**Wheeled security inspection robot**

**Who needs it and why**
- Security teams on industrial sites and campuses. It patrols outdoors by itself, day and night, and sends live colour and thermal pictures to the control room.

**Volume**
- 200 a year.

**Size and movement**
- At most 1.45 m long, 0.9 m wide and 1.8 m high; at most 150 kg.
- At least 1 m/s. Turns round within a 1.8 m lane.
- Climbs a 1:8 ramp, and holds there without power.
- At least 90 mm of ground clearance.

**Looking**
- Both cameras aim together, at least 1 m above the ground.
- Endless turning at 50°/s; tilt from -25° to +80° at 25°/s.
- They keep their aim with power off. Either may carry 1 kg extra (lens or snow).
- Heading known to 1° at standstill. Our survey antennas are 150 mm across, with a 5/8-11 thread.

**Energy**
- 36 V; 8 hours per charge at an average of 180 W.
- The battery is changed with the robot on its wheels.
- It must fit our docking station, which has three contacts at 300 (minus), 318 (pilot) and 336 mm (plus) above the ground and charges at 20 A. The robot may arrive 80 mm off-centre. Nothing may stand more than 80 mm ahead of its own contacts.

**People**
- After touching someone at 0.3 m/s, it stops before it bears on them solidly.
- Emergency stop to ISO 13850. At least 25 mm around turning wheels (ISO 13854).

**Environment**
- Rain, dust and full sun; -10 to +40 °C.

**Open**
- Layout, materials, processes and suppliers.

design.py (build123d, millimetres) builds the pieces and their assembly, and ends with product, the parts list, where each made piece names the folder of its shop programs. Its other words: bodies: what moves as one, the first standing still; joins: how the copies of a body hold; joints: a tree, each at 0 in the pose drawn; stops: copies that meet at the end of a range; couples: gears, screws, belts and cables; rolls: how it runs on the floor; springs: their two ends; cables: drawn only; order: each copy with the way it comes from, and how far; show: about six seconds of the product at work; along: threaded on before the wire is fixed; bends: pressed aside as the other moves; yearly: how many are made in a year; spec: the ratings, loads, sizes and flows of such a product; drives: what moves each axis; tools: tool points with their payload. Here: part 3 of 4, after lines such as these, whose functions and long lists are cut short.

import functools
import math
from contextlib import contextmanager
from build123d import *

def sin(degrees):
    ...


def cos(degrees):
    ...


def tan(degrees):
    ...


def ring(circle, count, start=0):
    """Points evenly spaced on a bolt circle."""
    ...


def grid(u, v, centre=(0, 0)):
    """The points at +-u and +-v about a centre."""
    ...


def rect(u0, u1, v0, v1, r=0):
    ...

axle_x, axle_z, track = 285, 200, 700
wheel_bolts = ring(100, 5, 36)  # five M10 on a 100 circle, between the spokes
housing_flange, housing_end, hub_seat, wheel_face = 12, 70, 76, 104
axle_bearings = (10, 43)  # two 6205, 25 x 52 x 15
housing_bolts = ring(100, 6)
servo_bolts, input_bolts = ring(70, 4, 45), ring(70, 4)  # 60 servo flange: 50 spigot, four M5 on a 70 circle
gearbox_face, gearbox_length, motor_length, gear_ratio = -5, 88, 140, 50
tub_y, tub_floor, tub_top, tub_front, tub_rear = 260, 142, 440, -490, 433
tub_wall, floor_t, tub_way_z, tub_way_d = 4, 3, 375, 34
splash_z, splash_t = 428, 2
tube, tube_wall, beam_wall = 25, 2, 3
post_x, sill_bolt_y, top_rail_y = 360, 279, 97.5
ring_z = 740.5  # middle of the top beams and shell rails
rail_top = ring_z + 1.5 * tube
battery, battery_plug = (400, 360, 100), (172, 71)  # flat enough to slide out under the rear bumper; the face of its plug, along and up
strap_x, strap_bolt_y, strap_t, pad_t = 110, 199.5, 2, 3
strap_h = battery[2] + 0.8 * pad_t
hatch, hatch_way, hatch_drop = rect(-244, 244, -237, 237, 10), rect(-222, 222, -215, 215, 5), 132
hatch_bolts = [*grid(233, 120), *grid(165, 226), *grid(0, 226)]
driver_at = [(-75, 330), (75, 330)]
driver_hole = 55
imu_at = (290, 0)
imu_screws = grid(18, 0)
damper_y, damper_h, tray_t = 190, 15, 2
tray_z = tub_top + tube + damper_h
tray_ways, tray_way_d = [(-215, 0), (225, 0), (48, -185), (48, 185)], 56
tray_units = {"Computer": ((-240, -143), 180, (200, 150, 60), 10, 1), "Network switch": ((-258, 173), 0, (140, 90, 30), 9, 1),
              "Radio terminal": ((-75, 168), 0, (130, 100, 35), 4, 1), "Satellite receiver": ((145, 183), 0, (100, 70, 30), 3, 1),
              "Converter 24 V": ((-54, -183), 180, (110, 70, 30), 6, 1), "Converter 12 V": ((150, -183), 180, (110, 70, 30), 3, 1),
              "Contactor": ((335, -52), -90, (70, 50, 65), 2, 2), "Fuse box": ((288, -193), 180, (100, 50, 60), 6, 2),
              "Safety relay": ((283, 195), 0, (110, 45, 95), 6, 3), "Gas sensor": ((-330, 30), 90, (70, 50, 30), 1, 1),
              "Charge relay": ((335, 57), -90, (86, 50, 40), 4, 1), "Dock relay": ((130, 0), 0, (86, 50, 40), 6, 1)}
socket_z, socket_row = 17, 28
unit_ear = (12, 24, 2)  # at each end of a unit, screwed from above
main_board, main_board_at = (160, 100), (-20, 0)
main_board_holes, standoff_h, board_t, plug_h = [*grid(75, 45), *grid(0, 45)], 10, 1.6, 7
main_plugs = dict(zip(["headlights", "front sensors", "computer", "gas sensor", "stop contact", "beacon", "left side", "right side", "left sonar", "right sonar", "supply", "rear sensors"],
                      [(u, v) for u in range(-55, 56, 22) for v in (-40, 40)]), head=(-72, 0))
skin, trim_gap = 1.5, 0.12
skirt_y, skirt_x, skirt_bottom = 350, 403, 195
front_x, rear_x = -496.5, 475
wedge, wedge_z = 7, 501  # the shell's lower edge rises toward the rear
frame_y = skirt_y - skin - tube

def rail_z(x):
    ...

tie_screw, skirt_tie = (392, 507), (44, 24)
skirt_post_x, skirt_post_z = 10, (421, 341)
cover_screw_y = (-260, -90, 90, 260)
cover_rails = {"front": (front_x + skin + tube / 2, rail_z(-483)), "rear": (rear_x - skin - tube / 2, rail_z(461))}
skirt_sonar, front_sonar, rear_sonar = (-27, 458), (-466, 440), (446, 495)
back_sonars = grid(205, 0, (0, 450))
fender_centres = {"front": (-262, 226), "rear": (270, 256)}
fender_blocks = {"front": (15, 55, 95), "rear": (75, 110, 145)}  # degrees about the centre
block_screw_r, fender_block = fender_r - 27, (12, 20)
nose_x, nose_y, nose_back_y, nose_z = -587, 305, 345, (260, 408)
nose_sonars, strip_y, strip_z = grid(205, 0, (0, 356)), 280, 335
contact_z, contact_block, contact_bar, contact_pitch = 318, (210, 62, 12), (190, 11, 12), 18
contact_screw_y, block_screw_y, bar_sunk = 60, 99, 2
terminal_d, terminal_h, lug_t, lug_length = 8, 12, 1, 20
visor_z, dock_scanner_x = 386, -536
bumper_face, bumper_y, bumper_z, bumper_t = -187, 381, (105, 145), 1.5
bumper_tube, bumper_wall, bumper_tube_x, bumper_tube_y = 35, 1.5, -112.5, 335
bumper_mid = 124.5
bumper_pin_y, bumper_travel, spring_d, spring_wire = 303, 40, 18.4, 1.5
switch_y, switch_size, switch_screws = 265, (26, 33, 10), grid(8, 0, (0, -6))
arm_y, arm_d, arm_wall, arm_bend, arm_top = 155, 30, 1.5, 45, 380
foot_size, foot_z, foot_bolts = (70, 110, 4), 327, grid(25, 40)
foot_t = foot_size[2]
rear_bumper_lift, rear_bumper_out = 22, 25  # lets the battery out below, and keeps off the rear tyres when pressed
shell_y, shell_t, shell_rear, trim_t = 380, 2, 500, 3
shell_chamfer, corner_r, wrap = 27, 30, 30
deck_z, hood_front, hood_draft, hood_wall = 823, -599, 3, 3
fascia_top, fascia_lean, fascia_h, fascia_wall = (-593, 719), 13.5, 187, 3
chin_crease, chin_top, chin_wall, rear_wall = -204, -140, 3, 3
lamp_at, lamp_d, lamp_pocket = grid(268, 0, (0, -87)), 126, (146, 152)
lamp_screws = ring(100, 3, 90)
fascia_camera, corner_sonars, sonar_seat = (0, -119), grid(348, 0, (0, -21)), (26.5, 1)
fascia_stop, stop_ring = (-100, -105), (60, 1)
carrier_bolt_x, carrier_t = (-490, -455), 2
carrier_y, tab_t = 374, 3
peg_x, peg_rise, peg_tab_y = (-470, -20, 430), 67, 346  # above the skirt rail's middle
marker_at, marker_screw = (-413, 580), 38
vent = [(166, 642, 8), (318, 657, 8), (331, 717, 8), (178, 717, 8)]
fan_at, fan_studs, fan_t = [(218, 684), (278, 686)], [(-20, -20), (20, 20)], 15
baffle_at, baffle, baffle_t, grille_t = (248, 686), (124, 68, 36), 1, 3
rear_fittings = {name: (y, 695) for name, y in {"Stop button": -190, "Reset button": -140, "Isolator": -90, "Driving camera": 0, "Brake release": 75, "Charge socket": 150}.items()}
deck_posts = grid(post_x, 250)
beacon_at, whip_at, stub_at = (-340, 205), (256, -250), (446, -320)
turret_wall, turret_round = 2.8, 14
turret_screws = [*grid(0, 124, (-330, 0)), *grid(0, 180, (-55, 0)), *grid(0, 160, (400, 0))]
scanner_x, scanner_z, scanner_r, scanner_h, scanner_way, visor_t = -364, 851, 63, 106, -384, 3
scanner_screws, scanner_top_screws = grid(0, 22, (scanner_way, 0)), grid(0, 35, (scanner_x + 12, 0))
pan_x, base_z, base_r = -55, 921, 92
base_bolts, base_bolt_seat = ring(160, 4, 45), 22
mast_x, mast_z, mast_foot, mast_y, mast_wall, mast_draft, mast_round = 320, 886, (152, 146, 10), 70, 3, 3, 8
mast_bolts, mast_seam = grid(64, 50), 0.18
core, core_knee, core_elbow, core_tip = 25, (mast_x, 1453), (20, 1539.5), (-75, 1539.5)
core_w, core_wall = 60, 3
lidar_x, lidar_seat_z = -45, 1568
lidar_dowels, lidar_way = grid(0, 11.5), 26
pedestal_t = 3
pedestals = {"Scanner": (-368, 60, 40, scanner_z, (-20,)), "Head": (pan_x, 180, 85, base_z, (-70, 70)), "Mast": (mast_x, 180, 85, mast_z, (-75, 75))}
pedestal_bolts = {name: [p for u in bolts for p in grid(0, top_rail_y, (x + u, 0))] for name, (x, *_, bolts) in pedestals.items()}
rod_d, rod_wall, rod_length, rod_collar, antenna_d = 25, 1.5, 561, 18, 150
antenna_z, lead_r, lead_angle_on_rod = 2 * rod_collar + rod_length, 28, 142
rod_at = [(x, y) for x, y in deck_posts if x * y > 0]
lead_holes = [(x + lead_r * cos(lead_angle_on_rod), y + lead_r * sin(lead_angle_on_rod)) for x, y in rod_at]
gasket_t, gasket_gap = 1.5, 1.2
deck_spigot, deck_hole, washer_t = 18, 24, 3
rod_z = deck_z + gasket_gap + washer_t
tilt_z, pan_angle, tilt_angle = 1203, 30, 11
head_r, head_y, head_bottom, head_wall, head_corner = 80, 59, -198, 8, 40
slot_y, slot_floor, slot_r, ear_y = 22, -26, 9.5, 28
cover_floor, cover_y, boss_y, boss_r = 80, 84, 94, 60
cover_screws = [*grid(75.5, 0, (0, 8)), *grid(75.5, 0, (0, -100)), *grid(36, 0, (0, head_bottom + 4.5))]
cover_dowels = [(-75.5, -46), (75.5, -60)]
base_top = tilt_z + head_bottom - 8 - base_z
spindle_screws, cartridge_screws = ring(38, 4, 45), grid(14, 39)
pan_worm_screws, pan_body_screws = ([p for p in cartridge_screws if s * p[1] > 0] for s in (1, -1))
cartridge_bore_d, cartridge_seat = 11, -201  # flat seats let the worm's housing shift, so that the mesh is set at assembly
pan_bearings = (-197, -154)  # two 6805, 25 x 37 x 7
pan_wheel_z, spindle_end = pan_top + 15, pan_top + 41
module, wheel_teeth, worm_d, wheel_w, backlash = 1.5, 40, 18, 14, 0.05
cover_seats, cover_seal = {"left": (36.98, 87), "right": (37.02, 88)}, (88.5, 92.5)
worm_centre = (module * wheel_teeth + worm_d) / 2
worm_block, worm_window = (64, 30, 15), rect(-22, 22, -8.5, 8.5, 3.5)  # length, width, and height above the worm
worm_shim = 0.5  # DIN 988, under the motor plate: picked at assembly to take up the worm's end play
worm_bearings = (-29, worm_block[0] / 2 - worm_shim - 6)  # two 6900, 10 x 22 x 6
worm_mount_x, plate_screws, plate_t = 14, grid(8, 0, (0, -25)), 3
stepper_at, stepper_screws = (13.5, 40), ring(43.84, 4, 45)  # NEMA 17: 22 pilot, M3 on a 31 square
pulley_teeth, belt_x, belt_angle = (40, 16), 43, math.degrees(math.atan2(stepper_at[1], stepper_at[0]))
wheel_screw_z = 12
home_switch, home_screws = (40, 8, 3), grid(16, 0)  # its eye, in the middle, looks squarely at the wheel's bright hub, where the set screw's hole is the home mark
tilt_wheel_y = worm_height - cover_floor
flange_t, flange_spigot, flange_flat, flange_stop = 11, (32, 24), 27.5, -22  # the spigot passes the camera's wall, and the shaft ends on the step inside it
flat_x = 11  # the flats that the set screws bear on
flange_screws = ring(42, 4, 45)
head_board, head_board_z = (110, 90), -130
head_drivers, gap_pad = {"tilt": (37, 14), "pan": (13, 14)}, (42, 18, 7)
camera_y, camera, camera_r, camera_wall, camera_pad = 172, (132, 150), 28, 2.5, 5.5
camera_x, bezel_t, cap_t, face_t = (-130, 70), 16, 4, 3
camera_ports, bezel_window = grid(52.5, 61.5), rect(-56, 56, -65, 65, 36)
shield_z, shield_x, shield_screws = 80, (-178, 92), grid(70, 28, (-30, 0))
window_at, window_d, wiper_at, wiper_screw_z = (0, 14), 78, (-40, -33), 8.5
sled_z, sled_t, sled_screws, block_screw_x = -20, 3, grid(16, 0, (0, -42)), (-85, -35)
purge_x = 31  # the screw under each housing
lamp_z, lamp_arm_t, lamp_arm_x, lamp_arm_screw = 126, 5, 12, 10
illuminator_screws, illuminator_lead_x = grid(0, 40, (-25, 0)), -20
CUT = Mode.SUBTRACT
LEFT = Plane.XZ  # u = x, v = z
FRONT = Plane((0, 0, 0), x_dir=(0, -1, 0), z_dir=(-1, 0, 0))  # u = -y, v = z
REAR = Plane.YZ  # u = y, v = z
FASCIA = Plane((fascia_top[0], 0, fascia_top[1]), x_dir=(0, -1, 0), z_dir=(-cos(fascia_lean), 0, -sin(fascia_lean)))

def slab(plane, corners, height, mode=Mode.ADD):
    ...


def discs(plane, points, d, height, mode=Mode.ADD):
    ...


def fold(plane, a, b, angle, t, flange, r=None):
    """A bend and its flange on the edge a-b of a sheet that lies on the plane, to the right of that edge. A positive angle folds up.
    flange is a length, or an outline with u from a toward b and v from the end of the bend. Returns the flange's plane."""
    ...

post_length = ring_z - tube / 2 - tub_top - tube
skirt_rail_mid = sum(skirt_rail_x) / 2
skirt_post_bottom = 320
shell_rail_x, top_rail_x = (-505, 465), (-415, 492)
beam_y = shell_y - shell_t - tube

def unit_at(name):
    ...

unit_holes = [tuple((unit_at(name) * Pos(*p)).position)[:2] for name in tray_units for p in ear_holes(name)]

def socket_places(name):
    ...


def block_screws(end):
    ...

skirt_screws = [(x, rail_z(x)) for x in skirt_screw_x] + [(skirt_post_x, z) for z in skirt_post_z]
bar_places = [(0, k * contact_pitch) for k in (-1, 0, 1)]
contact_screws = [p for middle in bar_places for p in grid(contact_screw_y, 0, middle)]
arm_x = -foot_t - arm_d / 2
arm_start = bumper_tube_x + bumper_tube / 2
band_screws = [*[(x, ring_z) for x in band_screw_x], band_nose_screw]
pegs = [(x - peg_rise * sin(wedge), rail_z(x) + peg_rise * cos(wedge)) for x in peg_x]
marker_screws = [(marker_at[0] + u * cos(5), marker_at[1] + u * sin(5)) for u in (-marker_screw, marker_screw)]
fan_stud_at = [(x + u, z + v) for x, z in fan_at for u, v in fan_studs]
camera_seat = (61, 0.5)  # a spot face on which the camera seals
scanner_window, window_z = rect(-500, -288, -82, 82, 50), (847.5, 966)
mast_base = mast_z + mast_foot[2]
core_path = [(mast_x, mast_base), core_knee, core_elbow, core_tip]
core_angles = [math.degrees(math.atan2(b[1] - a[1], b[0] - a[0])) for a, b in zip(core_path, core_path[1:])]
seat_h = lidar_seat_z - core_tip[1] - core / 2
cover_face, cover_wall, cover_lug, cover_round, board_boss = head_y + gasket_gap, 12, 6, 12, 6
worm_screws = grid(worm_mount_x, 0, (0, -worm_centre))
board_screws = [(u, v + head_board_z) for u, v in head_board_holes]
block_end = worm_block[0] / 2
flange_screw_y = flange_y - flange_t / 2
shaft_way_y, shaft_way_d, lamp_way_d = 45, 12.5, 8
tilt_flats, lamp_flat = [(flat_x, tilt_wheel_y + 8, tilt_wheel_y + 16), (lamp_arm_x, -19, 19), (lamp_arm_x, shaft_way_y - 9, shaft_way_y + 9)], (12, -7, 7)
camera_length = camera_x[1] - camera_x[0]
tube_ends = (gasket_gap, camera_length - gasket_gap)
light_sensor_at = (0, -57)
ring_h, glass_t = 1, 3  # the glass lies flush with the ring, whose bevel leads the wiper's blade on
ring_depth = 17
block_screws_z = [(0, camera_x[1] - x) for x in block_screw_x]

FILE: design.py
def make_sunshield():
    t, r, front, rear = skin, 24, *shield_x
    y, top = camera[0] / 2 + 2.5 - r, Plane.XY.offset(shield_z)
    length, drop = rear - front, shield_z - r - 31
    with BuildPart() as part:
        slab(top, rect(front, rear, -y, y), t)
        fold(top, (front, y), (rear, y), -90, t, [(0, 0), (length, 0), (length - 6, drop, 5), (42, drop, 12)], r)
        fold(top, (rear, -y), (front, -y), -90, t, [(0, 0), (length, 0), (length - 42, drop, 12), (6, drop, 5)], r)
        discs(top, shield_screws, 4.5, t, CUT)
    return part.part


# ---------------------------------------------------------------- where each copy goes, in the order of assembly
# Screws in tapped metal go in with threadlocker, which also seals those that pass through a wall of the head or of a camera.
# The flanges of the bearing housings and the cameras (on wall and shaft), and the mast's foot, are bedded in sealant; neither is drawn
places, bodies, joins, order, standard_parts = {}, {"frame": []}, [], [], {}
joints, couples, drives, springs, stops = [], [], [], [], []
here = {"at": Location(), "body": "frame", "steps": order}
X, Y, Z = Vector(1, 0, 0), Vector(0, 1, 0), Vector(0, 0, 1)
SIDES = {"left": -1, "right": 1}
SCREWS = {"cap": "ISO4762", "button": "ISO7380", "countersunk": "ISO10642", "hexagon": "ISO4017", "set": "ISO4026", "tapping": "TAPPING"}


def point(*p):
    return [round(v, 3) for v in (here["at"] * Pos(*p)).position]


def direction(way):
    return [round(v, 6) for v in (here["at"] * Pos(way)).position - here["at"].position]


def on(plane, points, flip=False):
    """Places on a plane, looking along its normal, or against it."""
    return [plane.location * Pos(*p) * Rot(180 * flip, 0, 0) for p in points]


def on_side(side, y, points, flip=False):
    """Places at (x, z) on the robot's left (-1) or right (1), looking outward, or inward."""
    out = -side if flip else side
    return [Plane((x, side * y, z), x_dir=(-out, 0, 0), z_dir=(0, out, 0)).location for x, z in points]


def put(piece, at=Location(), way=None, travel=30, body=None, to=(), by="weld", **step):
    """One step: copies of a piece, or the parts of one unit as {piece: body}. They come from their own +z, or from the way given."""
    names = []
    for spot in at if isinstance(at, list) else [at]:
        for name, moves_with in (piece if isinstance(piece, dict) else {piece: body}).items():
            places.setdefault(name, []).append(here["at"] * spot)
            names.append(f"{name}-{len(places[name])}")
            bodies.setdefault(moves_with or here["body"], []).append(names[-1])
    joins.extend([name, other, by] for name in names for other in ([to] if isinstance(to, str) else to))
    way = way or (spot * Pos(Z)).position - spot.position
    here["steps"].append({"put": list(names), **(step or {"from": direction(way), "travel": travel})})
    return names if len(names) > 1 else names[0]


def screws(kind, d, length, at, clear=2, **options):
    size = f"{d}x{length}" if kind == "tapping" else f"M{d}x{length}"
    standard_parts[name := f"{kind.capitalize()} screw {size}"] = f"{SCREWS[kind]} {size}"
    return put(name, at, travel=length + clear, **options)


def lock_nuts(d, at, travel=None, **options):
    standard_parts[name := f"Lock nut M{d}"] = f"ISO10511 M{d}"
    return put(name, at, travel=travel or 2 * d, **options)


def clinch_nuts(d, at, sheet):
    return put(f"Clinch nut M{d}", at, travel=8, to=sheet, by="press")


def sonars(at):
    names = put("Sonar", at)
    put("Sonar nut", [spot * Pos(0, 0, -skin) * Rot(180, 0, 0) for spot in at], travel=20)
    return names


@contextmanager
def within(at=Location(), body=None):
    outer = dict(here)
    here.update(at=outer["at"] * at, body=body or outer["body"])
    yield
    here.update(outer)


@contextmanager
def group(name, way=Z, travel=100, at=Location(), body=None, path=None):
    """What is built aside, and then put on as one."""
    outer, steps = here["steps"], []
    with within(at, body):
        here["steps"] = steps
        yield
        move = {"path": [direction(v) for v in path]} if path else {"from": direction(way), "travel": travel}
    outer += [{"group": name, "steps": steps}, {"put": [f"@{name}"], **move}]


def hinge(name, on_body, at=(0, 0, 0), axis=Z, **more):
    joints.append({"name": name, "type": "hinge", "on": on_body, "moves": name, "at": point(*at), "axis": direction(axis), **more})


def bearing(size, at, shaft, seat, way=Z, travel=30):
    """Both rings in one step; shaft and seat are (body, copy), with None for a copy that comes later."""
    rings = put({f"Bearing {size} inner ring": shaft[0], f"Bearing {size} outer ring": seat[0]}, at, way, travel)
    joins.extend([ring_name, other, "press"] for ring_name, (_, other) in zip(rings, (shaft, seat)) if other)
    return rings


# tub
floor = put("Tub floor")
clinch_nuts(6, on(Plane.XY.offset(tub_floor + floor_t), hatch_bolts), floor)
for name, inward in (("front", X), ("rear", -X)):
    put(f"Tub rib {name}", on(Plane.XY, grid(0, arm_y)), inward + Z, 80, to=floor)
for name, s in SIDES.items():
    with group(f"{name} tub side", Y * s, 30):
        wall = put(f"Tub side {name}", way=Y * s)
        clinch_nuts(6, on_side(s, tub_y - tub_wall, [(x + u, axle_z + v) for x in (-axle_x, axle_x) for u, v in housing_bolts], True), wall)
        clinch_nuts(6, on(Plane.XY.offset(tub_top - tub_wall), grid(post_x, 0, (0, s * sill_bolt_y)), True), wall)
    joins.append([wall, floor, "weld"])
    put("Splash plate side", Pos(0, s * tub_y, splash_z + splash_t * (s > 0)) * Rot(180 * (s > 0), 0, 0), Y * s, to=wall)  # stitch welds
put("Splash plate rear", Pos(0, 0, splash_z), X, to=floor)
for end in (FRONT.offset(-tub_front), REAR.offset(tub_rear)):
    put("Tub grommet", on(end, [(0, tub_way_z)]), travel=10, to=floor, by="snap")
put("Inertial unit", Pos(*imu_at, tub_floor + floor_t))
screws("button", 4, 10, on(Plane((*imu_at, tub_floor)), imu_screws, True))

# wheel drives
SERVO_AT = Location((0, 0, gearbox_face - gearbox_length), -45)
AXLES = {f"{end} {name} wheel": on_side(s, tub_y, [(x, axle_z)])[0] for end, x in (("front", -axle_x), ("rear", axle_x)) for name, s in SIDES.items()}
for wheel, spot in AXLES.items():
    rotor, sense = wheel.replace("wheel", "rotor"), 1 if "left" in wheel else -1
    with within(spot):
        with group(f"{wheel} drive", travel=260):
            housing = put("Bearing housing")
            axle = put("Axle", way=-Z, travel=130, body=wheel)
            bearing(6205, Pos(0, 0, axle_bearings[0]), (wheel, axle), ("frame", housing), travel=115)
            put("Axle sleeve", Pos(0, 0, axle_bearings[0] + 15), travel=100, body=wheel)
            put("Bearing spacer", Pos(0, 0, axle_bearings[0] + 15), travel=100)
            bearing(6205, Pos(0, 0, axle_bearings[1]), (wheel, axle), ("frame", housing), travel=80)
            put("Circlip 52", Pos(0, 0, axle_bearings[1] + 15), travel=65, to=housing, by="snap")
            put("Axle sleeve", Pos(0, 0, axle_bearings[1] + 15), travel=65, body=wheel)
            put("Lip seal 32x52", Pos(0, 0, housing_end - 8), travel=60, to=housing, by="press")
            gearbox = put({"Gearbox case": "frame", "Gearbox output": wheel, "Gearbox input": rotor}, way=-Z, travel=32)
            screws("cap", 5, 16, on(Plane.XY.offset(gearbox_face - 8), servo_bolts, True))
            servo = put({"Servo case": "frame", "Servo rotor": rotor}, SERVO_AT, -Z, 32)
            screws("cap", 5, 16, on(Plane.XY.offset(gearbox_face - gearbox_length - 7), input_bolts, True))
        screws("cap", 6, 20, on(Plane.XY.offset(housing_flange), housing_bolts))
        put("Hub key", way=X, travel=10, body=wheel)
        put("Hub", travel=50, body=wheel)
        put("Axle nut", Pos(0, 0, 108), travel=14, body=wheel)
        hinge(wheel, "frame", (0, 0, 35), Z * sense)
        hinge(rotor, "frame", (0, 0, -140), Z * sense)
    couples.append({"follows": rotor, "drive": wheel, "ratio": gear_ratio, "between": [gearbox[2], gearbox[1]], "unit": True})
    # The motor gives 1.27 N m x 50 x 0.9 = 57 N m all day, and the gearbox bears 44, or 70 briefly, to which the driver limits it.
    drives.append({"joint": wheel, "by": servo, "rated": 44, "peak": 70, "speed": 360, "brake": True})

for s in SIDES.values():
    put("Servo driver", on_side(s, tub_y - tub_wall, driver_at, True))
    screws("button", 4, 12, on_side(s, tub_y, [p for centre in driver_at for p in grid(driver_hole, 0, centre)]))

# bumpers
BUMPERS = {"front bumper": Pos(tub_front, 0, 0), "rear bumper": Pos(tub_rear + rear_bumper_out, 0, rear_bumper_lift) * Rot(0, 0, 180)}
for bumper, spot in BUMPERS.items():
    end_wall = FRONT.offset(-rear_bumper_out if bumper == "rear bumper" else 0)
    with within(spot):
        with group(bumper, -X):
            cross = put("Bumper tube", Pos(bumper_tube_x, 0, bumper_mid) * Rot(0, 0, -90))
            for y in (-arm_y, arm_y):
                arm = put("Bumper arm rear" if bumper == "rear bumper" else "Bumper arm front", Pos(0, y, 0), X, to=cross)
                put("Bumper foot", on(end_wall, [(-y, foot_z)]), X, to=arm)
            tube_face = FRONT.offset(bumper_tube / 2 - bumper_tube_x)
            tube_back, pins, switches = REAR.offset(arm_start), grid(bumper_pin_y, 0, (0, bumper_mid)), grid(switch_y, 0, (0, bumper_mid))
            holes = [(y + u, z + v) for y, z in switches for u, v in switch_screws]
            put("Rivet nut", on(tube_back, holes), travel=14, to=cross, by="crimp")
            put("Bumper switch", on(tube_back, switches))
            screws("button", 4, 20, on(tube_back.offset(switch_size[2]), holes))
            coils = put("Bumper spring", on(tube_face, pins))
            pin = put("Bumper pin", on(FRONT.offset(-bumper_face - bumper_t), pins, True), -X, 105, bumper)
            nuts = lock_nuts(8, on(tube_face.offset(-bumper_tube), pins, True), body=bumper)
            cover = put("Bumper cover", way=-X, travel=100, body=bumper)
            screws("button", 6, 12, on(FRONT.offset(-bumper_face), pins), body=bumper)
            put("Bumper strip", on(FRONT.offset(-bumper_face), [(0, bumper_mid)]), body=bumper, to=cover, by="glue")
        bolts = [(y + u, foot_z + v) for y in (-arm_y, arm_y) for u, v in foot_bolts]
        screws("cap", 8, 20, on(end_wall.offset(foot_t), bolts))
        put("Wide washer M8", on(end_wall.offset(-floor_t), bolts, True), travel=16)
        lock_nuts(8, on(end_wall.offset(-floor_t - 2), bolts, True))
        joints.append({"name": bumper, "type": "slide", "on": "frame", "moves": bumper, "at": point(bumper_tube_x, bumper_pin_y, bumper_mid), "axis": direction(X), "range": [0, bumper_travel]})
        stops += [{"joint": bumper, "at": 0, "between": [nuts[0], cross]}, {"joint": bumper, "at": bumper_travel, "between": [pin[0], cross]}]
        springs += [{"copy": coil, "from": ["frame", point(bumper_tube_x - bumper_tube / 2, -u, z)], "to": [bumper, point(bumper_face + bumper_t, -u, z)]} for coil, (u, z) in zip(coils, pins)]

# upper frame, MIG welded
ACROSS, UPRIGHT = Rot(0, 0, 90), Rot(0, -90, 0)
with group("upper frame", travel=200):
    sills = [put("Sill", Pos(x, 0, tub_top + tube / 2) * ACROSS) for x in (-post_x, post_x)]
    posts, beams, grommet_seats = {-1: [], 1: []}, [], []
    for x, sill in zip((-post_x, post_x), sills):
        for s in posts:
            posts[s].append(put("Post", Pos(x, s * (frame_y - tube / 2), tub_top + tube + post_length / 2) * UPRIGHT, Z, to=sill))
        beams.append(put("Top beam", Pos(x, 0, ring_z) * ACROSS, to=[posts[-1][-1], posts[1][-1]]))
    rails = [put("Skirt rail", Pos(skirt_rail_mid, s * (frame_y + tube / 2), rail_z(skirt_rail_mid)) * Rot(0, -wedge, 0), Y * s, to=posts[s]) for s in posts]
    nut_seats = [(sill, on(Plane.XY.offset(tub_top + tube), grid(0, damper_y, (x, 0)))) for x, sill in zip((-post_x, post_x), sills)]
    for s, rail in zip(posts, rails):
        hanger = put("Skirt post", Pos(skirt_post_x, s * (frame_y + tube / 2), skirt_post_bottom) * UPRIGHT, -Z, to=rail)
        shell_rail = put("Shell rail", Pos(sum(shell_rail_x) / 2, s * (beam_y + tube / 2), ring_z), Y * s, to=beams)
        tab = put("Band tab", Pos(0, s * (shell_y - shell_t - tab_t / 2) + tab_t / 2, 0), -X, to=shell_rail)  # welded on its inner face
        for spot in on_side(s, peg_tab_y, pegs):
            seat = put("Peg tab", spot * Rot(0, 0, -s * wedge), Z, to=rail)
            grommet_seats.append((seat, spot))
        nut_seats += [(rail, on_side(s, skirt_y - skin, skirt_screws[:-2])), (hanger, on_side(s, skirt_y - skin, skirt_screws[-2:])),
                      (shell_rail, on_side(s, shell_y - shell_t, band_screws[:-1])), (tab, on_side(s, shell_y - shell_t, band_screws[-1:]))]
    top_rails = put("Top rail", on(Plane.XY.offset(rail_top - tube / 2), grid(0, top_rail_y, (sum(top_rail_x) / 2, 0))), to=beams)
    for x, z, ends in (*[(*spot, rails) for spot in cover_rails.values()], (shell_rear - rear_wall - tube / 2, ring_z, top_rails)):
        out = math.copysign(1, x)
        rail = put("Cover rail", Pos(x, 0, z) * Rot(0, 0, 90 * out), X * out, to=ends)
        nut_seats.append((rail, on((REAR if x > 0 else FRONT).offset(abs(x) + tube / 2), [(u, z) for u in cover_screw_y])))
    put("Switch backing", REAR.offset(shell_rear - rear_wall).location, to=rail)
    for x, beam in zip((-post_x, post_x), beams):
        put("Deck post", on(Plane.XY.offset(ring_z + tube / 2), [p for p in deck_posts if p[0] == x]), to=beam)
    for seat, spots in nut_seats:
        put("Rivet nut", spots, travel=14, to=seat, by="crimp")
    for seat, spot in grommet_seats:
        put("Grommet", spot, travel=10, to=seat, by="snap")
screws("cap", 6, 10, on(Plane.XY.offset(tub_top + tube_wall), grid(post_x, sill_bolt_y)), tube)

# pedestals
for name, (x, *_) in pedestals.items():
    with group(f"{name.lower()} pedestal", travel=30):
        stand = put(f"{name} pedestal", Pos(x, 0, rail_top))
        clinch_nuts(6, on(Plane.XY.offset(rail_top + pedestal_t), pedestal_bolts[name]), stand)
        if name != "Scanner":
            clinch_nuts(8, on(Plane((x, 0, pedestals[name][3] - pedestal_t)), mast_bolts if name == "Mast" else base_bolts, True), stand)
    screws("cap", 6, 12, on(Plane.XY.offset(rail_top - tube_wall), pedestal_bolts[name], True), 90)

# electronics tray: with a side taken off, each unit is unscrewed from above
put("Damper", on(Plane.XY.offset(tub_top + tube), grid(post_x, damper_y)), travel=14)
with group("tray", at=Pos(0, 0, tray_z), path=[Z * 30, X * -900]):
    tray = put("Tray")
    holes = [(main_board_at[0] + u, main_board_at[1] + v) for u, v in main_board_holes]
    put("Standoff", on(Plane.XY, holes), -Z, 12, to=tray, by="press")
    put("Tray grommet", on(Plane.XY.offset(tray_t), tray_ways), travel=10, to=tray, by="snap")
    clinch_nuts(4, on(Plane.XY, unit_holes, True), tray)
    for name in tray_units:
        put(name, unit_at(name))
    screws("button", 4, 8, on(Plane.XY.offset(tray_t + unit_ear[2]), unit_holes), 100)
    put("Interface board", Pos(*main_board_at, standoff_h))
    screws("button", 3, 8, on(Plane.XY.offset(standoff_h + board_t), holes))
screws("button", 4, 8, on(Plane.XY.offset(tray_z + tray_t), grid(post_x, damper_y)), 110)

# lower body
with group("nose", -X, 150):
    cover = put("Front cover")
    nose = put("Nose", way=-X, to=cover)  # TIG
    put("Nose visor", Pos(nose_x, 0, visor_z), -X, to=nose)  # spot welds
    face = FRONT.offset(-nose_x)
    with group("contacts", at=face.location * Pos(0, contact_z, 0), travel=20):
        put("Contact block")
        put("Contact bar", on(Plane.XY.offset(contact_block[2] - bar_sunk), bar_places))
        screws("button", 4, 16, on(Plane.XY, contact_screws, True))
        # a lead's lug is clamped to its bar through brass alone
        back = Plane.XY.offset(contact_block[2] - bar_sunk)
        put("Terminal spacer", on(back, bar_places, True), travel=16)
        lugs = put("Lug", on(back.offset(-terminal_h), bar_places, True))
        put("Spring washer M4", on(back.offset(-terminal_h - lug_t), bar_places, True))
        screws("button", 4, 20, on(back.offset(-terminal_h - lug_t - 0.5), bar_places, True))
    screws("tapping", 4.2, 9.5, on(face.offset(-skin), grid(block_screw_y, 0, (0, contact_z)), True))
    put("Light strip", on(face.offset(-skin), grid(strip_y, 0, (0, strip_z))), X, 20, to=nose, by="glue")
    ahead = sonars(on(face, nose_sonars))
    beside = {s: [sonars(on_side(s, skirt_y, [front_sonar]))] for s in SIDES.values()}
    put({"Dock scanner base": None, "Dock scanner top": None}, Pos(dock_scanner_x, 0, nose_z[1]))
    screws("button", 3, 8, on(Plane.XY.offset(nose_z[1] - skin), grid(0, 20, (dock_scanner_x, 0)), True))
screws("button", 4, 12, on(FRONT.offset(-front_x), [(u, cover_rails["front"][1]) for u in cover_screw_y]))
with group("rear cover", X):
    cover = put("Rear cover")
    for s in SIDES.values():
        tie = put("Skirt tie", Pos(tie_screw[0], s * (skirt_y - 1.5 * skin) + skin / 2, tie_screw[1]), Y * -s, to=cover)  # spot welds
        clinch_nuts(4, on_side(s, skirt_y - 2 * skin, [tie_screw], True), tie)
    astern = sonars(on(REAR.offset(rear_x), back_sonars))
    for s in SIDES.values():
        beside[s].append(sonars(on_side(s, skirt_y, [rear_sonar])))
screws("button", 4, 12, on(REAR.offset(rear_x), [(u, cover_rails["rear"][1]) for u in cover_screw_y]))
for name, s in SIDES.items():
    with group(f"{name} skirt", Y * s):
        put("Skirt", Pos(0, s * (skirt_y - skin / 2) + skin / 2, 0), Y * s)
        beside[s].append(sonars(on_side(s, skirt_y, [skirt_sonar])))
        for end, centre in fender_centres.items():
            with group(f"{end} {name} fender", at=on_side(s, skirt_y, [centre])[0], travel=20):
                mudguard = put(f"Fender {end} {name}", Pos(0, 0, trim_gap))
                put("Fender block", [Rot(0, 0, a if s < 0 else 180 - a) * Pos(block_screw_r, 0, 0) for a in fender_blocks[end]], -Z, to=mudguard, by="glue")
            screws("tapping", 4.2, 13, on_side(s, skirt_y - skin, block_screws(end), True))
    screws("button", 4, 12, on_side(s, skirt_y, skirt_screws))
    screws("button", 4, 8, on_side(s, skirt_y, [tie_screw]))
tyres = []
for wheel, spot in AXLES.items():
    with within(spot * Pos(0, 0, wheel_face), wheel):
        _, tyre, _ = put({"Wheel": None, "Tyre": None, "Wheel cap": None}, travel=120)
        screws("cap", 10, 20, on(Plane.XY.offset(9), wheel_bolts))
    tyres.append([wheel, tyre])

# shell
with group("rear panel", at=REAR.offset(shell_rear).location):
    put("Rear panel")
    for name, spot in rear_fittings.items():
        put(name, Pos(*spot), travel=50)
    put("Panel nut", on(Plane.XY.offset(-rear_wall), rear_fittings.values(), True), travel=45)
screws("button", 4, 12, on(REAR.offset(shell_rear), [(u, ring_z) for u in cover_screw_y]))
with group("fascia", Vector(0, sin(fascia_lean), cos(fascia_lean)), 170, FASCIA.location):
    fascia = put("Fascia")
    put("Chin", way=-Z, to=fascia, by="glue")
    corners = put("Corner sonar", on(Plane.XY.offset(-sonar_seat[1]), corner_sonars), to=fascia, by="glue")
    put("Driving camera", Pos(*fascia_camera, -camera_seat[1]), travel=45)
    put("Stop ring", Pos(*fascia_stop))
    put("Stop button", Pos(*fascia_stop, stop_ring[1]), travel=50)
    put("Panel nut", on(Plane.XY.offset(-fascia_wall), [fascia_camera, fascia_stop], True), travel=45)
    put("Stop spacer", on(Plane.XY.offset(-fascia_wall), [fascia_stop], True), travel=50, to=fascia, by="glue")
    put("Headlight", on(Plane.XY.offset(fascia_wall - wrap), lamp_at), travel=70)
    carrier = put("Lamp carrier", way=-Z, travel=50)
    put("Grommet", on(Plane.XY.offset(-wrap - carrier_t), corner_sonars, True), travel=10, to=carrier, by="snap")

    screws("button", 4, 12, on(Plane.XY.offset(-wrap - carrier_t), [(x + u, y + v) for x, y in lamp_at for u, v in lamp_screws], True))
    carrier_bolts = [p for x in carrier_bolt_x for p in grid(0, beam_y + tube / 2, (x, 0))]
    clinch_nuts(5, [FASCIA.location.inverse() * p for p in on(Plane.XY.offset(ring_z - tube / 2 - carrier_t), carrier_bolts, True)], carrier)
screws("cap", 5, 8, on(Plane.XY.offset(ring_z - tube / 2 + tube_wall), carrier_bolts), tube)
put("Washer M18", on(Plane.XY.offset(deck_z - hood_wall - washer_t), deck_posts))
with group("hood", travel=250):
    hood = put("Hood")
    put("Hood seal", to=hood, by="glue", in_place="wound")
    # what rain gets into the turret is kept from the hood's openings, and runs out under the turret's flange
    put("Scanner dam", Pos(0, 0, deck_z), to=hood, by="glue")
    put("Pedestal dam", [Pos(x, 0, deck_z) for x in (pan_x, mast_x)], to=hood, by="glue")
    turret = put("Turret")
    put("Scanner seal", Pos(0, 0, window_z[0]), -X, 150, to=turret, by="glue")
    screws("button", 4, 12, on(Plane.XY.offset(deck_z + turret_wall), turret_screws))
    lock_nuts(4, on(Plane.XY.offset(deck_z - hood_wall), turret_screws, True))
    put("Beacon", Pos(*beacon_at, deck_z))
    put("Panel nut", on(Plane.XY.offset(deck_z - hood_wall), [beacon_at], True))
    put("Grommet", on(Plane.XY.offset(deck_z), lead_holes), travel=10, to=hood, by="snap")
    put("Whip antenna", Pos(*whip_at, deck_z))
    put("Stub antenna", Pos(*stub_at, deck_z))
    put("Switch nut", on(Plane.XY.offset(deck_z - hood_wall), [whip_at, stub_at], True))
spare_posts = [p for p in deck_posts if p not in rod_at]
put("Deck seal", on(Plane.XY.offset(rod_z - washer_t - gasket_t), deck_posts))
put("Wide washer M12", on(Plane.XY.offset(rod_z - washer_t), deck_posts))
screws("hexagon", 12, 20, on(Plane.XY.offset(rod_z), spare_posts))
with group("scanner", -X, 150):
    put("Scanner", Pos(scanner_x, 0, scanner_z))
    put("Scanner visor", Pos(scanner_x, 0, scanner_z + scanner_h), travel=120)
    screws("button", 4, 10, on(Plane.XY.offset(scanner_z + scanner_h + visor_t), scanner_top_screws))
screws("button", 5, 10, on(Plane.XY.offset(scanner_z - pedestal_t), scanner_screws, True), 140)

# head
HEAD = Pos(pan_x, 0, tilt_z) * Rot(0, 0, pan_angle)
TILT = Rot(0, tilt_angle, 0)
PAN_WORM = Pos(0, worm_centre, pan_wheel_z)
TILT_WORM = Pos(0, tilt_wheel_y, -worm_centre) * Rot(-90, 0, 0)


def worm_drive(axis, at, wheel, wheel_turn, sense, rated, speed):
    """A stepper, a belt and a worm, carried by the pan body; the wheel stands at wheel_turn in the drive's frame."""
    worm_body, rotor_body = f"{axis} worm", f"{axis} rotor"
    with group(f"{axis} drive", at=at, body="pan", path=[Y * 70] if axis == "pan" else [Y * 18, Z * 160]):
        block, end = put("Pan worm housing" if axis == "pan" else "Worm housing"), REAR.offset(block_end)
        far = bearing(6900, on(REAR.offset(worm_bearings[0]), [(0, 0)]), (worm_body, None), ("pan", block), X, 65)
        spin = REAR.location * Rot(0, 0, wheel_teeth * wheel_turn)
        worm = put("Worm", spin, X, 65, worm_body, far[0], "press")
        bearing(6900, on(REAR.offset(worm_bearings[1]), [(0, 0)]), (worm_body, worm), ("pan", block), X)
        put("Worm shim", end.offset(-worm_shim).location)
        put("Motor plate", end.location)
        screws("button", 4, 10, on(end.offset(plate_t), plate_screws))
        motor = end.location * Pos(*stepper_at)
        stepper = put({"Stepper case": "pan", "Stepper rotor": rotor_body}, motor, -X, 25)
        screws("button", 3, 6, [motor * Pos(u, v, plate_t) for u, v in stepper_screws])
        big = put("Worm pulley", spin * Pos(0, 0, belt_x - 7), travel=20, body=worm_body)
        screws("set", 3, 6, [spin * Pos(9.2, 0, belt_x - 4) * Rot(0, 90, 0)], body=worm_body)
        small = put("Motor pulley", motor * Pos(0, 0, belt_x - 7 - block_end), travel=20, body=rotor_body)
        screws("set", 3, 4, [motor * Pos(6, 0, belt_x - 4 - block_end) * Rot(0, 90, 0)], body=rotor_body)
        belt = put("Belt", REAR.offset(belt_x + 0.5).location, in_place="wound")  # an endless belt, slipped on with the motor slid in
        switch = LEFT.offset(worm_block[1] / 2).location * Pos(0, wheel_screw_z)
        put("Home switch", switch, travel=10)
        screws("cap", 2.5, 8, [switch * Pos(u, v, home_switch[2]) for u, v in home_screws])
        hinge(worm_body, "pan", (0, 0, 0), X)
        hinge(rotor_body, "pan", (10, *stepper_at), X)
    couples.append({"follows": worm_body, "drive": axis, "ratio": sense * wheel_teeth, "between": [worm, wheel]})
    couples.append({"follows": rotor_body, "drive": worm_body, "between": [small, big], "belt": belt})
    # Ratio 100 at 35%: on 12 V and 1.5 A the stepper gives 11 N m up to 30 degrees a second, and 6 N m at 60. It has no brake: the worm locks itself.
    drives.append({"joint": axis, "by": stepper, "rated": rated, "peak": 11, "speed": speed, "brake": False})


def camera_unit(name, s):
    """A housing goes on the tilt shaft's end, over the leads that hang from it; its camera is plugged in, and slid in from the rear."""
    frame = FRONT.offset(-camera_x[1]).location * Pos(-s * camera_y, 0, 0)
    with group(f"{name} camera", X * -s, 45, frame):
        put(f"Camera tube {name}")
        screws("button", 4, 8, on(LEFT.offset(camera[1] / 2), [(0, camera_x[1] - purge_x)]))
        hub = Plane((s * camera[0] / 2, 0, camera_x[1]), x_dir=-Z, z_dir=X * s)
        put("Camera flange", hub.location * Rot(0, 0, -90 * (s > 0)))
        screws("cap", 4, 12, on(hub.offset(flange_t - 4.5), flange_screws))
        put("Camera gasket", Pos(0, 0, tube_ends[1]))
        bezel, front = put("Bezel", Pos(0, 0, camera_length)), Plane.XY.offset(camera_length + bezel_t - face_t)
        screws("cap", 4, 16, on(front.offset(-5), camera_ports))
        with group(f"{name} camera face", travel=50, at=front.location):
            plate = put("Zoom face" if s < 0 else "Thermal face")
            joins.append([plate, bezel, "glue"])
            if s < 0:
                window_ring = put("Window ring", Pos(*window_at, face_t), to=plate, by="glue")
                put("Window", Pos(*window_at, face_t + ring_h - glass_t), to=window_ring, by="glue")
                put("Lens ring", Pos(*window_at, face_t - ring_depth), -Z, to=window_ring, by="glue")
                put("Light sensor", Pos(*light_sensor_at, face_t), to=plate, by="glue")
                motor = put({"Wiper motor": None, "Wiper shaft": "wiper"}, Pos(*wiper_at), -Z, 15)
                put({"Wiper": "wiper", "Wiper blade": "wiper"}, Pos(*wiper_at))
                screws("set", 3, 6, [Pos(*wiper_at) * on(FRONT.offset(7), [(0, wiper_screw_z)])[0]], body="wiper")
                hinge("wiper", "tilt", (*wiper_at, 0), range=[0, 80])
                drives.append({"joint": "wiper", "by": motor, "rated": 0.2, "peak": 0.4, "speed": 180})
            else:
                put("Lens seal", Pos(0, 0, -6), -Z, to=plate, by="glue")
    for angle in (90, 180):
        screws("cap", 5, 20, Pos(0, s * flange_screw_y, 0) * Rot(0, angle, 0) * Pos(0, 0, flange_flat))
    with within(frame):
        put("Camera gasket", Pos(0, 0, tube_ends[0] - gasket_t), -Z)
        with group(f"{name} camera sled", -Z, 220):
            sled = put("Sled")
            clinch_nuts(4, on(Plane.XY.offset(sled_t), sled_screws), sled)
            put({"Zoom block": None} if s < 0 else {"Thermal core": None, "Thermal lens": None}, way=Y)
            screws("button", 4, 8, on(LEFT.offset(sled_t - sled_z), block_screws_z))
            put("Camera cap", Pos(0, 0, -cap_t), -Z)
            screws("button", 4, 10, on(Plane.XY.offset(-cap_t), sled_screws, True))
        screws("button", 4, 12, on(Plane.XY.offset(-cap_t), camera_ports, True))
    put("Sunshield", Pos(0, s * camera_y, 0), travel=60)
    screws("button", 4, 8, on(Plane((0, s * camera_y, shield_z + skin)), shield_screws))


base = put("Pan base", Pos(pan_x, 0, base_z))
put("Base seal", Pos(pan_x, 0, base_z + 1), to=base, by="glue", in_place="wound")
screws("cap", 8, 30, on(Plane((pan_x, 0, base_z + base_bolt_seat)), base_bolts))
with group("head", at=HEAD, body="pan"):
    case, FIXED = put("Head body"), Rot(0, 0, -pan_angle)
    for s in SIDES.values():
        put("Lip seal 28x37", on_side(s, ear_y - 4, [(0, 0)]), travel=40, to=case, by="press")
        put("Dowel", [on_side(s, head_y - 6, [(0, 0)])[0] * Pos(*p) for p in cover_dowels], travel=10, to=case, by="press")
    with group("pan bearings", -Z, 104):
        cartridge = put("Pan cartridge")
        upper = bearing(6805, Pos(0, 0, pan_bearings[1]), ("frame", None), ("pan", cartridge), -Z, 65)
        put("Pan spacer", Pos(0, 0, pan_bearings[0] + 7), -Z, 55)
        put("Pan sleeve", Pos(0, 0, pan_bearings[0] + 7), -Z, 55, "frame")
        lower = bearing(6805, Pos(0, 0, pan_bearings[0]), ("frame", None), ("pan", cartridge), -Z)
        put("Circlip 37", Pos(0, 0, pan_bearings[0] - 1.5), -Z, to=cartridge, by="snap")
        put("Lip seal 28x37", Pos(0, 0, -199.5) * Rot(180, 0, 0), to=cartridge, by="press")
        spindle = put("Pan spindle", FIXED, -Z, 104, "frame", [upper[0], lower[0]], "press")
    screws("countersunk", 5, 12, on(Plane.XY.offset(-204), pan_body_screws, True))
    drop = {"path": [direction(Z * 45), direction(Y * 100)]}
    wheel = put("Worm wheel", Pos(0, 0, pan_wheel_z) * FIXED, body="frame", **drop)
    screws("set", 5, 8, [FIXED * Pos(flat_x + 8, 0, pan_wheel_z + wheel_screw_z) * Rot(0, 90, 0)], body="frame")
    put("Spindle nut", Pos(0, 0, pan_wheel_z + 17), body="frame", **drop)
    put("Slip ring", Pos(0, 0, spindle_end), body="frame", to=spindle, by="glue", **drop)
    worm_drive("pan", PAN_WORM, wheel, -pan_angle, -1, 5, 60)
    screws("button", 5, 20, on(Plane.XY.offset(cartridge_seat), pan_worm_screws, True))
    SHAFT, lids = TILT * Rot(-90, 0, 0), {name: on_side(s, 0, [(0, 0)])[0] for name, s in SIDES.items()}
    # the left cover comes with the shaft, and with the leads threaded through it; they are plugged into the board before the right cover goes on
    lid = lids["left"]
    put("Head gasket", lid * Pos(0, 0, head_y), travel=60)
    with group("left head cover", -Y, 215):
        cover = put("Head cover left", lid)
        rings = bearing(6805, lid * Pos(0, 0, cover_floor), ("tilt", None), ("pan", cover), Y)
        with group("tilt shaft", Y, 75, body="tilt"):
            shaft = put("Tilt shaft", SHAFT)
            wheel = put("Worm wheel", SHAFT * Pos(0, 0, tilt_wheel_y), -Y, 105)
            screws("set", 5, 8, on(Plane(TILT * REAR.offset(flat_x + 8).location), [(tilt_wheel_y + wheel_screw_z, 0)]))
            put("Tilt spacer", SHAFT * Pos(0, 0, -cover_floor), -Y, 75)
        joins.append([rings[0], shaft, "press"])
        # the seal follows from outside, greased, over a thin sleeve that keeps its lip off the shaft's end and tapped holes
        put("Lip seal 25x32", lid * Pos(0, 0, cover_seal[0]), -Y, 45, to=cover, by="press")
        worm_drive("tilt", TILT_WORM, wheel, tilt_angle, 1, 8, 30)
        screws("cap", 5, 20, on_side(-1, boss_y - 6, worm_screws))
        board_at = lid * Pos(0, head_board_z, cover_floor - board_boss) * Rot(0, 180, 0)
        put("Gap pad", board_at * Pos(*(Vector(head_drivers["pan"]) + head_drivers["tilt"]) / 2) * Pos(0, 0, -board_boss), to=cover, by="glue")
        put("Head board", board_at)
        screws("button", 3, 6, on_side(-1, cover_floor - board_boss - board_t, board_screws, True))
    screws("cap", 4, 16, on_side(-1, cover_face + cover_lug, cover_screws))
    with within(TILT, "tilt"):
        put("Shaft bush", on(REAR.offset(lamp_arm_x), [(shaft_way_y, 0)]), to=shaft, by="press", path=[direction(X * 10), direction(Y * 100)])
        put("Arm bush", Pos(0, 0, lamp_flat[0]), travel=80, to=shaft, by="press")
    lid = lids["right"]
    bearing(6805, lid * Pos(0, 0, cover_floor), ("tilt", shaft), ("pan", None), Y, 55)
    put("Head gasket", lid * Pos(0, 0, head_y), travel=80)
    with group("right head cover", Y, 80):
        cover = put("Head cover right", lid)
        put("Lip seal 25x32", lid * Pos(0, 0, cover_seal[0]), -Y, 35, to=cover, by="press")
        put("Wave washer", lid * Pos(0, 0, cover_seats["right"][1] - 1.2), -Y, 35)
    screws("cap", 4, 16, on_side(1, cover_face + cover_lug, cover_screws))
    hinge("pan", "frame", (0, 0, -185))
    hinge("tilt", "pan", axis=Y, range=[-30 - tilt_angle, 90 - tilt_angle])
    with within(TILT, "tilt"):
        with group("illuminator", X, 120):
            put("Lamp arm")
            put("Illuminator", Pos(0, 0, lamp_z))
            screws("button", 5, 12, on(Plane.XY.offset(lamp_z - lamp_arm_t), illuminator_screws, True))
        screws("button", 4, 10, on(REAR.offset(lamp_arm_x + lamp_arm_t), grid(lamp_arm_screw, 0)))
        for name, s in SIDES.items():
            camera_unit(name, s)
        camera_point = point(camera_x[0] / 2, -camera_y, 0)
screws("cap", 5, 14, on(Plane((pan_x, 0, base_z + base_top - 14)), spindle_screws, True), 280)

# mast and rods
with group("mast", travel=30):
    below = foot = put("Mast foot", Pos(mast_x, 0, mast_z))
    legs = []
    for name, (x, z), angle in zip(("post", "arm", "tip"), core_path, core_angles):
        legs.append(below := put(f"Mast {name}", Pos(x, 0, z) * Rot(0, -angle, 0), Z if name == "post" else -X, to=below))
    put("Mast seal", Pos(mast_x, 0, mast_z + 0.5), to=foot, by="glue", in_place="wound")
    put("Grommet", Pos(lidar_x + lidar_way, 0, lidar_seat_z - seat_h), travel=10, to=legs[2], by="snap")
    with group("lidar seat", at=Pos(lidar_x, 0, lidar_seat_z - seat_h), travel=30):
        seat = put("Lidar seat")
        put("Lidar dowel", on(Plane.XY.offset(-core_wall), lidar_dowels), to=seat, by="press")
    put("Lidar", Pos(lidar_x, 0, lidar_seat_z))
    screws("cap", 6, 25, on(Plane.XY.offset(core_tip[1] + core / 2 - core_wall), [(lidar_x, 0)], True), 30)
    skins = []
    for name, s in SIDES.items():
        pads = put("Mast pad", [p * Rot(0, 0, 90) for p in on_side(s, core_w / 2, [(mast_x, 980), (mast_x, 1360)])], to=legs[0], by="glue")
        tip_pad = put("Mast pad", on_side(s, core_w / 2, [(core_elbow[0] - 35, core_tip[1] - 2)]), to=legs[2], by="glue")
        skins.append(put(f"Mast skin {name}", way=Y * s, travel=80, to=[*pads, tip_pad, *skins], by="glue"))
screws("button", 8, 20, on(Plane((mast_x, 0, mast_base)), mast_bolts))
for k, spot in enumerate(rod_at):
    with within(Pos(*spot, rod_z)):
        with group(f"rod {k + 1}", travel=25):
            rod = put("Rod", Pos(0, 0, rod_collar))
            put("Rod foot", way=-Z, to=rod)  # TIG
            put("Rod head", Pos(0, 0, rod_collar + rod_length), to=rod)
        put({"Antenna base": None, "Antenna radome": None}, Location((0, 0, antenna_z), lead_angle_on_rod), travel=25)

# the sides close the shell
for name, s in SIDES.items():
    trim, inside = Pos(0, s * (shell_y + skin / 2) + skin / 2, 0), shell_y - shell_t
    with group(f"{name} side", Y * s):
        sheet = put(f"Side shell {name}")
        put("Fan stud", on_side(s, shell_y, fan_stud_at, True), Y * s, 25, to=sheet, by="press")
        put("Fan", on_side(s, inside, fan_at, True))
        lock_nuts(3, on_side(s, inside - fan_t, fan_stud_at, True))
        put("Fan baffle", on_side(s, inside, [baffle_at], True), to=sheet, by="glue")
        put("Filter mat", on_side(s, inside, [baffle_at], True), Z, 75)
        put("Side peg", on_side(s, inside, pegs, True), to=sheet, by="glue")
        put("Side panel", trim, Y * s, to=sheet, by="glue")
        put("Vent grille", Pos(vent[0][0], s * (shell_y + grille_t / 2) + grille_t / 2, vent[0][1]) * LEFT.location, Y * s, to=sheet, by="glue")
        put("Marker", on_side(s, shell_y, [marker_at])[0] * Rot(0, 0, -5 * s))
        screws("button", 4, 8, on_side(s, inside, marker_screws, True))
        put("Side band", trim, Y * s, to=sheet, by="glue")
    screws("button", 4, 16, on_side(s, shell_y + skin, band_screws))

# the battery goes in last, with the robot on its wheels: along the ground from the rear, and up
with group("battery", at=Pos(0, 0, tub_floor), path=[Z * -hatch_drop, X * 900]):
    lid = put("Battery hatch")
    clinch_nuts(6, on(Plane.XY.offset(-floor_t), grid(strap_x, strap_bolt_y), True), lid)
    put("Battery stop", [Rot(0, 0, 0), Rot(0, 0, 180)], to=lid)  # spot welds
    put("Battery", travel=40)
    for name, x in (("front", -strap_x), ("rear", strap_x)):
        with group(f"{name} battery strap", travel=120, at=Pos(x, 0, 0)):
            strap = put("Battery strap")
            put("Battery pad", Pos(0, 0, strap_h - pad_t), -Z, 110, to=strap, by="glue")
    screws("button", 6, 10, on(Plane.XY.offset(strap_t), grid(strap_x, strap_bolt_y)))
screws("button", 6, 10, on(Plane.XY.offset(tub_floor - floor_t), hatch_bolts, True))

# Rails
#   36 V 63 A: battery, main fuse, isolator. From there the contactor feeds the four servo drivers (each limited to 16 A; plus and minus in 10 mm2), and a 15 A fuse the converters.
#     The nose contacts charge the battery at 20 A through the dock relay, and the rear socket through the charge relay, each with a 30 A fuse. Only its own pilot makes an inlet live.
#     Below 5 degrees C the battery's board leads the charger's current to the heater alone, and takes no charge.
#   24 V 8 A: converter, for the computer, the network switch (which feeds scanner, lidar and driving cameras), the safety relay and, through that, the drivers' logic and brakes.
#   12 V 8 A: converter, for the radio terminal and the interface board, which has a fuse for each output: lamps, fans, small sensors, the head's cameras (2 A) and the head's motors (3 A).
# Drives
#   Each wheel servo: its own driver, one cable for phases and brake and one for the encoder. CAN from the computer, and a control lead from the safety relay, reach each side's pair.
#   Pan and tilt steppers (run at 1.5 A), their encoders and home switches, and the wiper with its end switches: the head board, one cable each.
# Stop circuit: the safety relay, which reports to the computer
#   Stop buttons, one at each end, in series: either drops the contactor and the rail of the head's motors, and the brakes close, until the reset button is pressed.
#   A person in the field of either scanner: the drivers are held to 0.3 m/s, as they always are in reverse.
#   A bumper switch: the drivers stop, and run only away from that bumper. A closed charge relay: they do not run.
#   Brake release key: with the contactor open it lifts the brakes, so that the robot can be pushed.
# Sensors
#   Sonars, docking sensors and gas sensor: RS-485 chains from the interface board. Inertial unit, docking scanner and satellite receiver: USB of the computer. Battery: its CAN bus.
#   Zoom and thermal camera: an Ethernet channel each, through head board and slip ring to the network switch. Light sensor: the zoom block.
#   Headlights, markers, fans and beacon: switched outputs of the interface board. Antennas: coaxial leads to their receivers.
# Each cable but the 36 V wires is one sheath with all its cores. Plugs and cable ties are left undrawn, and so is the battery leads' slack
cables = []
harness_z = 625


def cable(d, *corners, finish="black rubber"):
    """Through corners (x, y, z), rounded to four diameters; a body's name among them holds from there on."""
    points, owners, body = [], [], here["body"]
    for corner in corners:
        if isinstance(corner, str):
            body = corner
        else:
            points.append(Vector(*point(*corner)))
            owners.append(body)
    legs = [b - a for a, b in zip(points, points[1:])]
    through = [(owners[0], points[0], legs[0])]
    for k, (before, after) in enumerate(zip(legs, legs[1:]), 1):
        room = min(before.length * (0.9 if k == 1 else 0.48), after.length * (0.9 if k == len(legs) - 1 else 0.48))
        back = min(room, 4 * d * max(1, tan(before.get_angle(after) / 2)))
        through += [(owners[k], points[k] - before.normalized() * back, before), (owners[k], points[k] + after.normalized() * back, after)]
    through.append((owners[-1], points[-1], legs[-1]))
    cables.append({"d": d, "finish": finish, "through": [[body, [round(v, 2) for v in p], [round(v, 4) for v in way.normalized()]] for body, p, way in through]})


def lead(d, start, end, **more):
    """Between two terminals, each given with its way out, along the trunk of the harness above the tray."""
    y, z = 7 * (len(cables) % 6 - 2.5), harness_z + 7 * (len(cables) // 6 % 5)
    (x0, y0, _), (x1, y1, _) = start[-1], end[-1]
    trunk = [(x, y, z) for x, side in ((x0, y0), (x1, y1)) if abs(side - y) > 9 * d and abs(x1 - x0) > 9 * d]
    rises = [[(*terminal[-1][:2], z)] * (abs(terminal[-1][2] - z) > 7 * d) for terminal in (start, end)]
    cable(d, *start, *rises[0], *trunk, *rises[1], *end[::-1], **more)


free_sockets = {name: socket_places(name) for name in tray_units}


def socket(name):
    """The next free one, with room for its plug; the lower rows' leads stand further out."""
    (u, z), (*_, size, _, rows) = free_sockets[name].pop(), tray_units[name]
    reach = 42 + 10 * (rows - 1) - (z - socket_z) * 10 / socket_row
    return [tuple((Pos(0, 0, tray_z) * unit_at(name) * Pos(u, -size[1] / 2 - out, z)).position) for out in (-4, reach)]


def plug(name):
    return [(main_board_at[0] + main_plugs[name][0], main_board_at[1] + main_plugs[name][1], tray_z + standoff_h + board_t + plug_h)]


def tail(copy, *points):
    """Points given on a copy."""
    name, number = copy.rsplit("-", 1)
    return [tuple((places[name][int(number) - 1] * Pos(*p)).position) for p in points]


def behind(copy, depth, out=35, at=(0, 0)):
    return tail(copy, (*at, -depth), (*at, -depth - out))


RED, DATA = {"finish": "red rubber"}, {"finish": "grey rubber"}
rear_way = tray_ways[1][0]
for d, y, unit, colour in ((8, -14, "Fuse box", RED), (8, 14, "Fuse box", {}), (4, 0, "Computer", DATA)):
    lead(d, tail("Battery-1", *[(x, y, battery_plug[1]) for x in (battery_plug[0], rear_way - 9)]), socket(unit), **colour)
lead(8, socket("Fuse box"), behind("Isolator-1", 45, at=(0, -4)), **RED)
lead(8, behind("Isolator-1", 45, 45, (-5, 4)), socket("Contactor"), **RED)
lead(8, behind("Isolator-1", 45, 55, (5, 4)), socket("Fuse box"), **RED)
for unit in ("Converter 24 V", "Charge relay", "Dock relay"):
    for colour in (RED, {}):
        lead(5, socket("Fuse box"), socket(unit), **colour)
lead(6, socket("Converter 24 V"), socket("Converter 12 V"))
lead(8, behind("Charge socket-1", 35), socket("Charge relay"))
for unit in ("Computer", "Network switch", "Safety relay"):
    lead(5, socket("Converter 24 V"), socket(unit))
lead(5, socket("Converter 12 V"), socket("Radio terminal"))
lead(6, socket("Converter 12 V"), plug("supply"))
for unit in ("Contactor", "Charge relay", "Dock relay", "Computer"):
    lead(4, socket("Safety relay"), socket(unit))
lead(4, socket("Safety relay"), plug("stop contact"))
for button in ("Stop button-1", "Reset button-1", "Brake release-1"):
    lead(5, behind(button, 45), socket("Safety relay"))
for a, b in (("Computer", "Network switch"), ("Radio terminal", "Network switch"), ("Computer", "Satellite receiver")):
    lead(5, socket(a), socket(b), **DATA)
lead(4, socket("Computer"), plug("computer"), **DATA)
lead(4, socket("Gas sensor"), plug("gas sensor"), **DATA)
lead(4, [*tail("Inertial unit-1", (0, 0, 24), (0, 0, 150)), (rear_way + 12, 0, 420)], socket("Computer"), **DATA)

for name, s in SIDES.items():
    def terminal(x, up=45):
        return [(x, s * (tub_y - tub_wall - 39), driver_at[0][1] + 36 + rise) for rise in (0, up)]

    way_x, way_y = tray_ways[-1][0], tray_ways[-1][1] * s
    for d, x, u, v, unit, colour in ((7, 78, 12, 6, "Contactor", RED), (7, 66, 2, 10, "Fuse box", {}), (4, -66, -8, -6, "Computer", DATA), (4, -78, -14, 4, "Safety relay", {})):
        lead(d, [*terminal(x, 35), (way_x + u, way_y + s * v, 450)], socket(unit), **colour)
    for d, x, up, colour in ((4, 24, 18, DATA), (4, 32, 28, {}), (7, 42, 40, {}), (7, 54, 52, RED)):  # from the rear driver on to the front one
        cable(d, *terminal(x, up), *terminal(-x, up)[::-1], **colour)
    for end, number in ((-1, 1 + (s > 0)), (1, 3 + (s > 0))):
        for d, x, z in ((8, 122, -85), (6, 106, -112)):
            motor = tail(f"Servo case-{number}", (0, 39, z), (0, 85, z))
            cable(d, *terminal(end * x), (*motor[1][:2], 411), *motor[::-1], finish="orange rubber" if d == 8 else "green rubber")

# nose, bumpers and sonars
nose_in = nose_x + 19


def through_tub(y, z):
    return [(tub_front + reach, y, tub_way_z + z) for reach in (-32, 45)]


for lug, d, spot, colour in zip(lugs, (5, 3, 5), ((-3, -7), (0, -1), (3, -7)), ({}, DATA, RED)):  # minus, pilot, plus
    lead(d, [*tail(lug, (lug_length, 0, 3), (lug_length + 22, 0, 3), (lug_length + 22, 0, 40)), *through_tub(*spot)], socket("Dock relay"), **colour)
for y, unit in ((-2.5, "Computer"), (2.5, "Safety relay")):
    lead(4, [(dock_scanner_x, y, nose_z[1]), (dock_scanner_x, y, tub_way_z + 9), (tub_front + 60, y, tub_way_z + 9)], socket(unit), **DATA)
for spot in BUMPERS.values():
    for s in (1, -1):
        # along the cross tube, up beside the arm, over its top and through the tub's grommet
        y, z, over = s * (arm_y + 22), tub_way_z - spot.position.Z, arm_top + 12
        x = arm_x - 6 + (rear_bumper_out if spot.position.X > 0 else 0)
        way = [(arm_start + switch_size[2], s * switch_y, bumper_mid + 6), (-50, s * switch_y, bumper_mid + 6), (-50, y, bumper_mid + 6), (x, y, bumper_mid + 45),
               (x, y, over), (x, 60 * s, over), (x, 9 * s, z), (x + 65 + 6 * s, 9 * s, z)]
        lead(4, [tuple((spot * Pos(*p)).position) for p in way], socket("Safety relay"))
lead(3, [(nose_in, nose_sonars[1][0], nose_sonars[1][1]), (nose_in + 25, nose_sonars[1][0], nose_sonars[1][1]), *through_tub(5, 5)], plug("front sensors"), **DATA)
for a, b in (ahead, astern):
    cable(3, *behind(a, 19, 16), *behind(b, 19, 16)[::-1], **DATA)
lead(3, behind(astern[1], 19, 30), plug("rear sensors"), **DATA)

for k, (name, s) in enumerate(SIDES.items()):
    front, rear, middle = [behind(sonar, 19, 20) for sonar in beside[s]]
    cable(3, *behind(f"Light strip-{k + 1}", 8, 28), *behind(ahead[k], 19, 16)[::-1], **DATA)
    over = [(x, s * (frame_y - 40), 490) for x in (-440, -60, 10, 420)]
    cable(3, *front, over[0], over[1], *middle[::-1], **DATA)
    cable(3, *rear, over[3], over[2], *middle[::-1], **DATA)
    lead(3, behind(beside[s][2], 19, 70), plug(f"{name} sonar"), **DATA)
    lead(3, behind(f"Marker-{k + 1}", 0, 45), plug(f"{name} side"))
    fans = [tail(f"Fan-{2 * k + n}", (0, -25, 5), (0, -45, 5)) for n in (1, 2)]
    lead(3, tail(f"Fan-{2 * k + 1}", (0, -25, 9), (0, -48, 9), (0, -48, 80)), plug(f"{name} side"))
    cable(3, *fans[0], *fans[1][::-1])
    lead(3, [*behind(corners[1 - k], 19, 50), (-450, s * 280, 660)], plug("front sensors"), **DATA)

# fascia, deck and mast
lamps = [behind(f"Headlight-{n}", 36, 40) for n in (1, 2)]
cable(4, *lamps[0], *lamps[1][::-1])
lead(4, [*lamps[0], (-400, lamps[0][1][1], harness_z)], plug("headlights"))
lead(5, behind("Driving camera-1", 40), socket("Network switch"), **DATA)
lead(5, [*behind("Driving camera-2", 40), (-420, 0, 575)], socket("Network switch"), **DATA)
lead(4, behind("Beacon-1", 26), plug("beacon"))
lead(4, behind("Whip antenna-1", 14), socket("Radio terminal"))
lead(4, [*behind("Stub antenna-1", 14), (420, -250, 740)], socket("Radio terminal"))
for y, unit in ((-3.5, "Network switch"), (3.5, "Safety relay")):
    lead(6, [(scanner_way, y, scanner_z)], socket(unit), **DATA)
down_mast = [(lidar_x + lidar_way, lidar_seat_z), (lidar_x + lidar_way, core_tip[1] - 6), (core_elbow[0] + 10, core_elbow[1] - 6), core_knee]
lead(5, [(x, 0, z) for x, z in down_mast], socket("Network switch"), **DATA)
for (x, y), (hole_x, hole_y) in zip(rod_at, lead_holes):
    # two turns round the rod
    turns = [(x + 19 * cos(a), y + 19 * sin(a), 1262 - 185 * k / 6) for k in range(13) for a in [lead_angle_on_rod - 60 * k]]
    lead(4.5, [(hole_x, hole_y, rod_z + antenna_z - 20), (hole_x, hole_y, 1310), *turns, (hole_x, hole_y, deck_z + 30), (hole_x, hole_y, 715), (hole_x * 0.8, hole_y * 0.8, 700)], socket("Satellite receiver"))

# head
for (u, v), end, colour in zip(ring(7, 3), (plug("head"), socket("Network switch"), socket("Network switch")), ({}, DATA, DATA)):
    lead(5, [(pan_x + u, v, tilt_z + spindle_end - 30)], end, **colour)
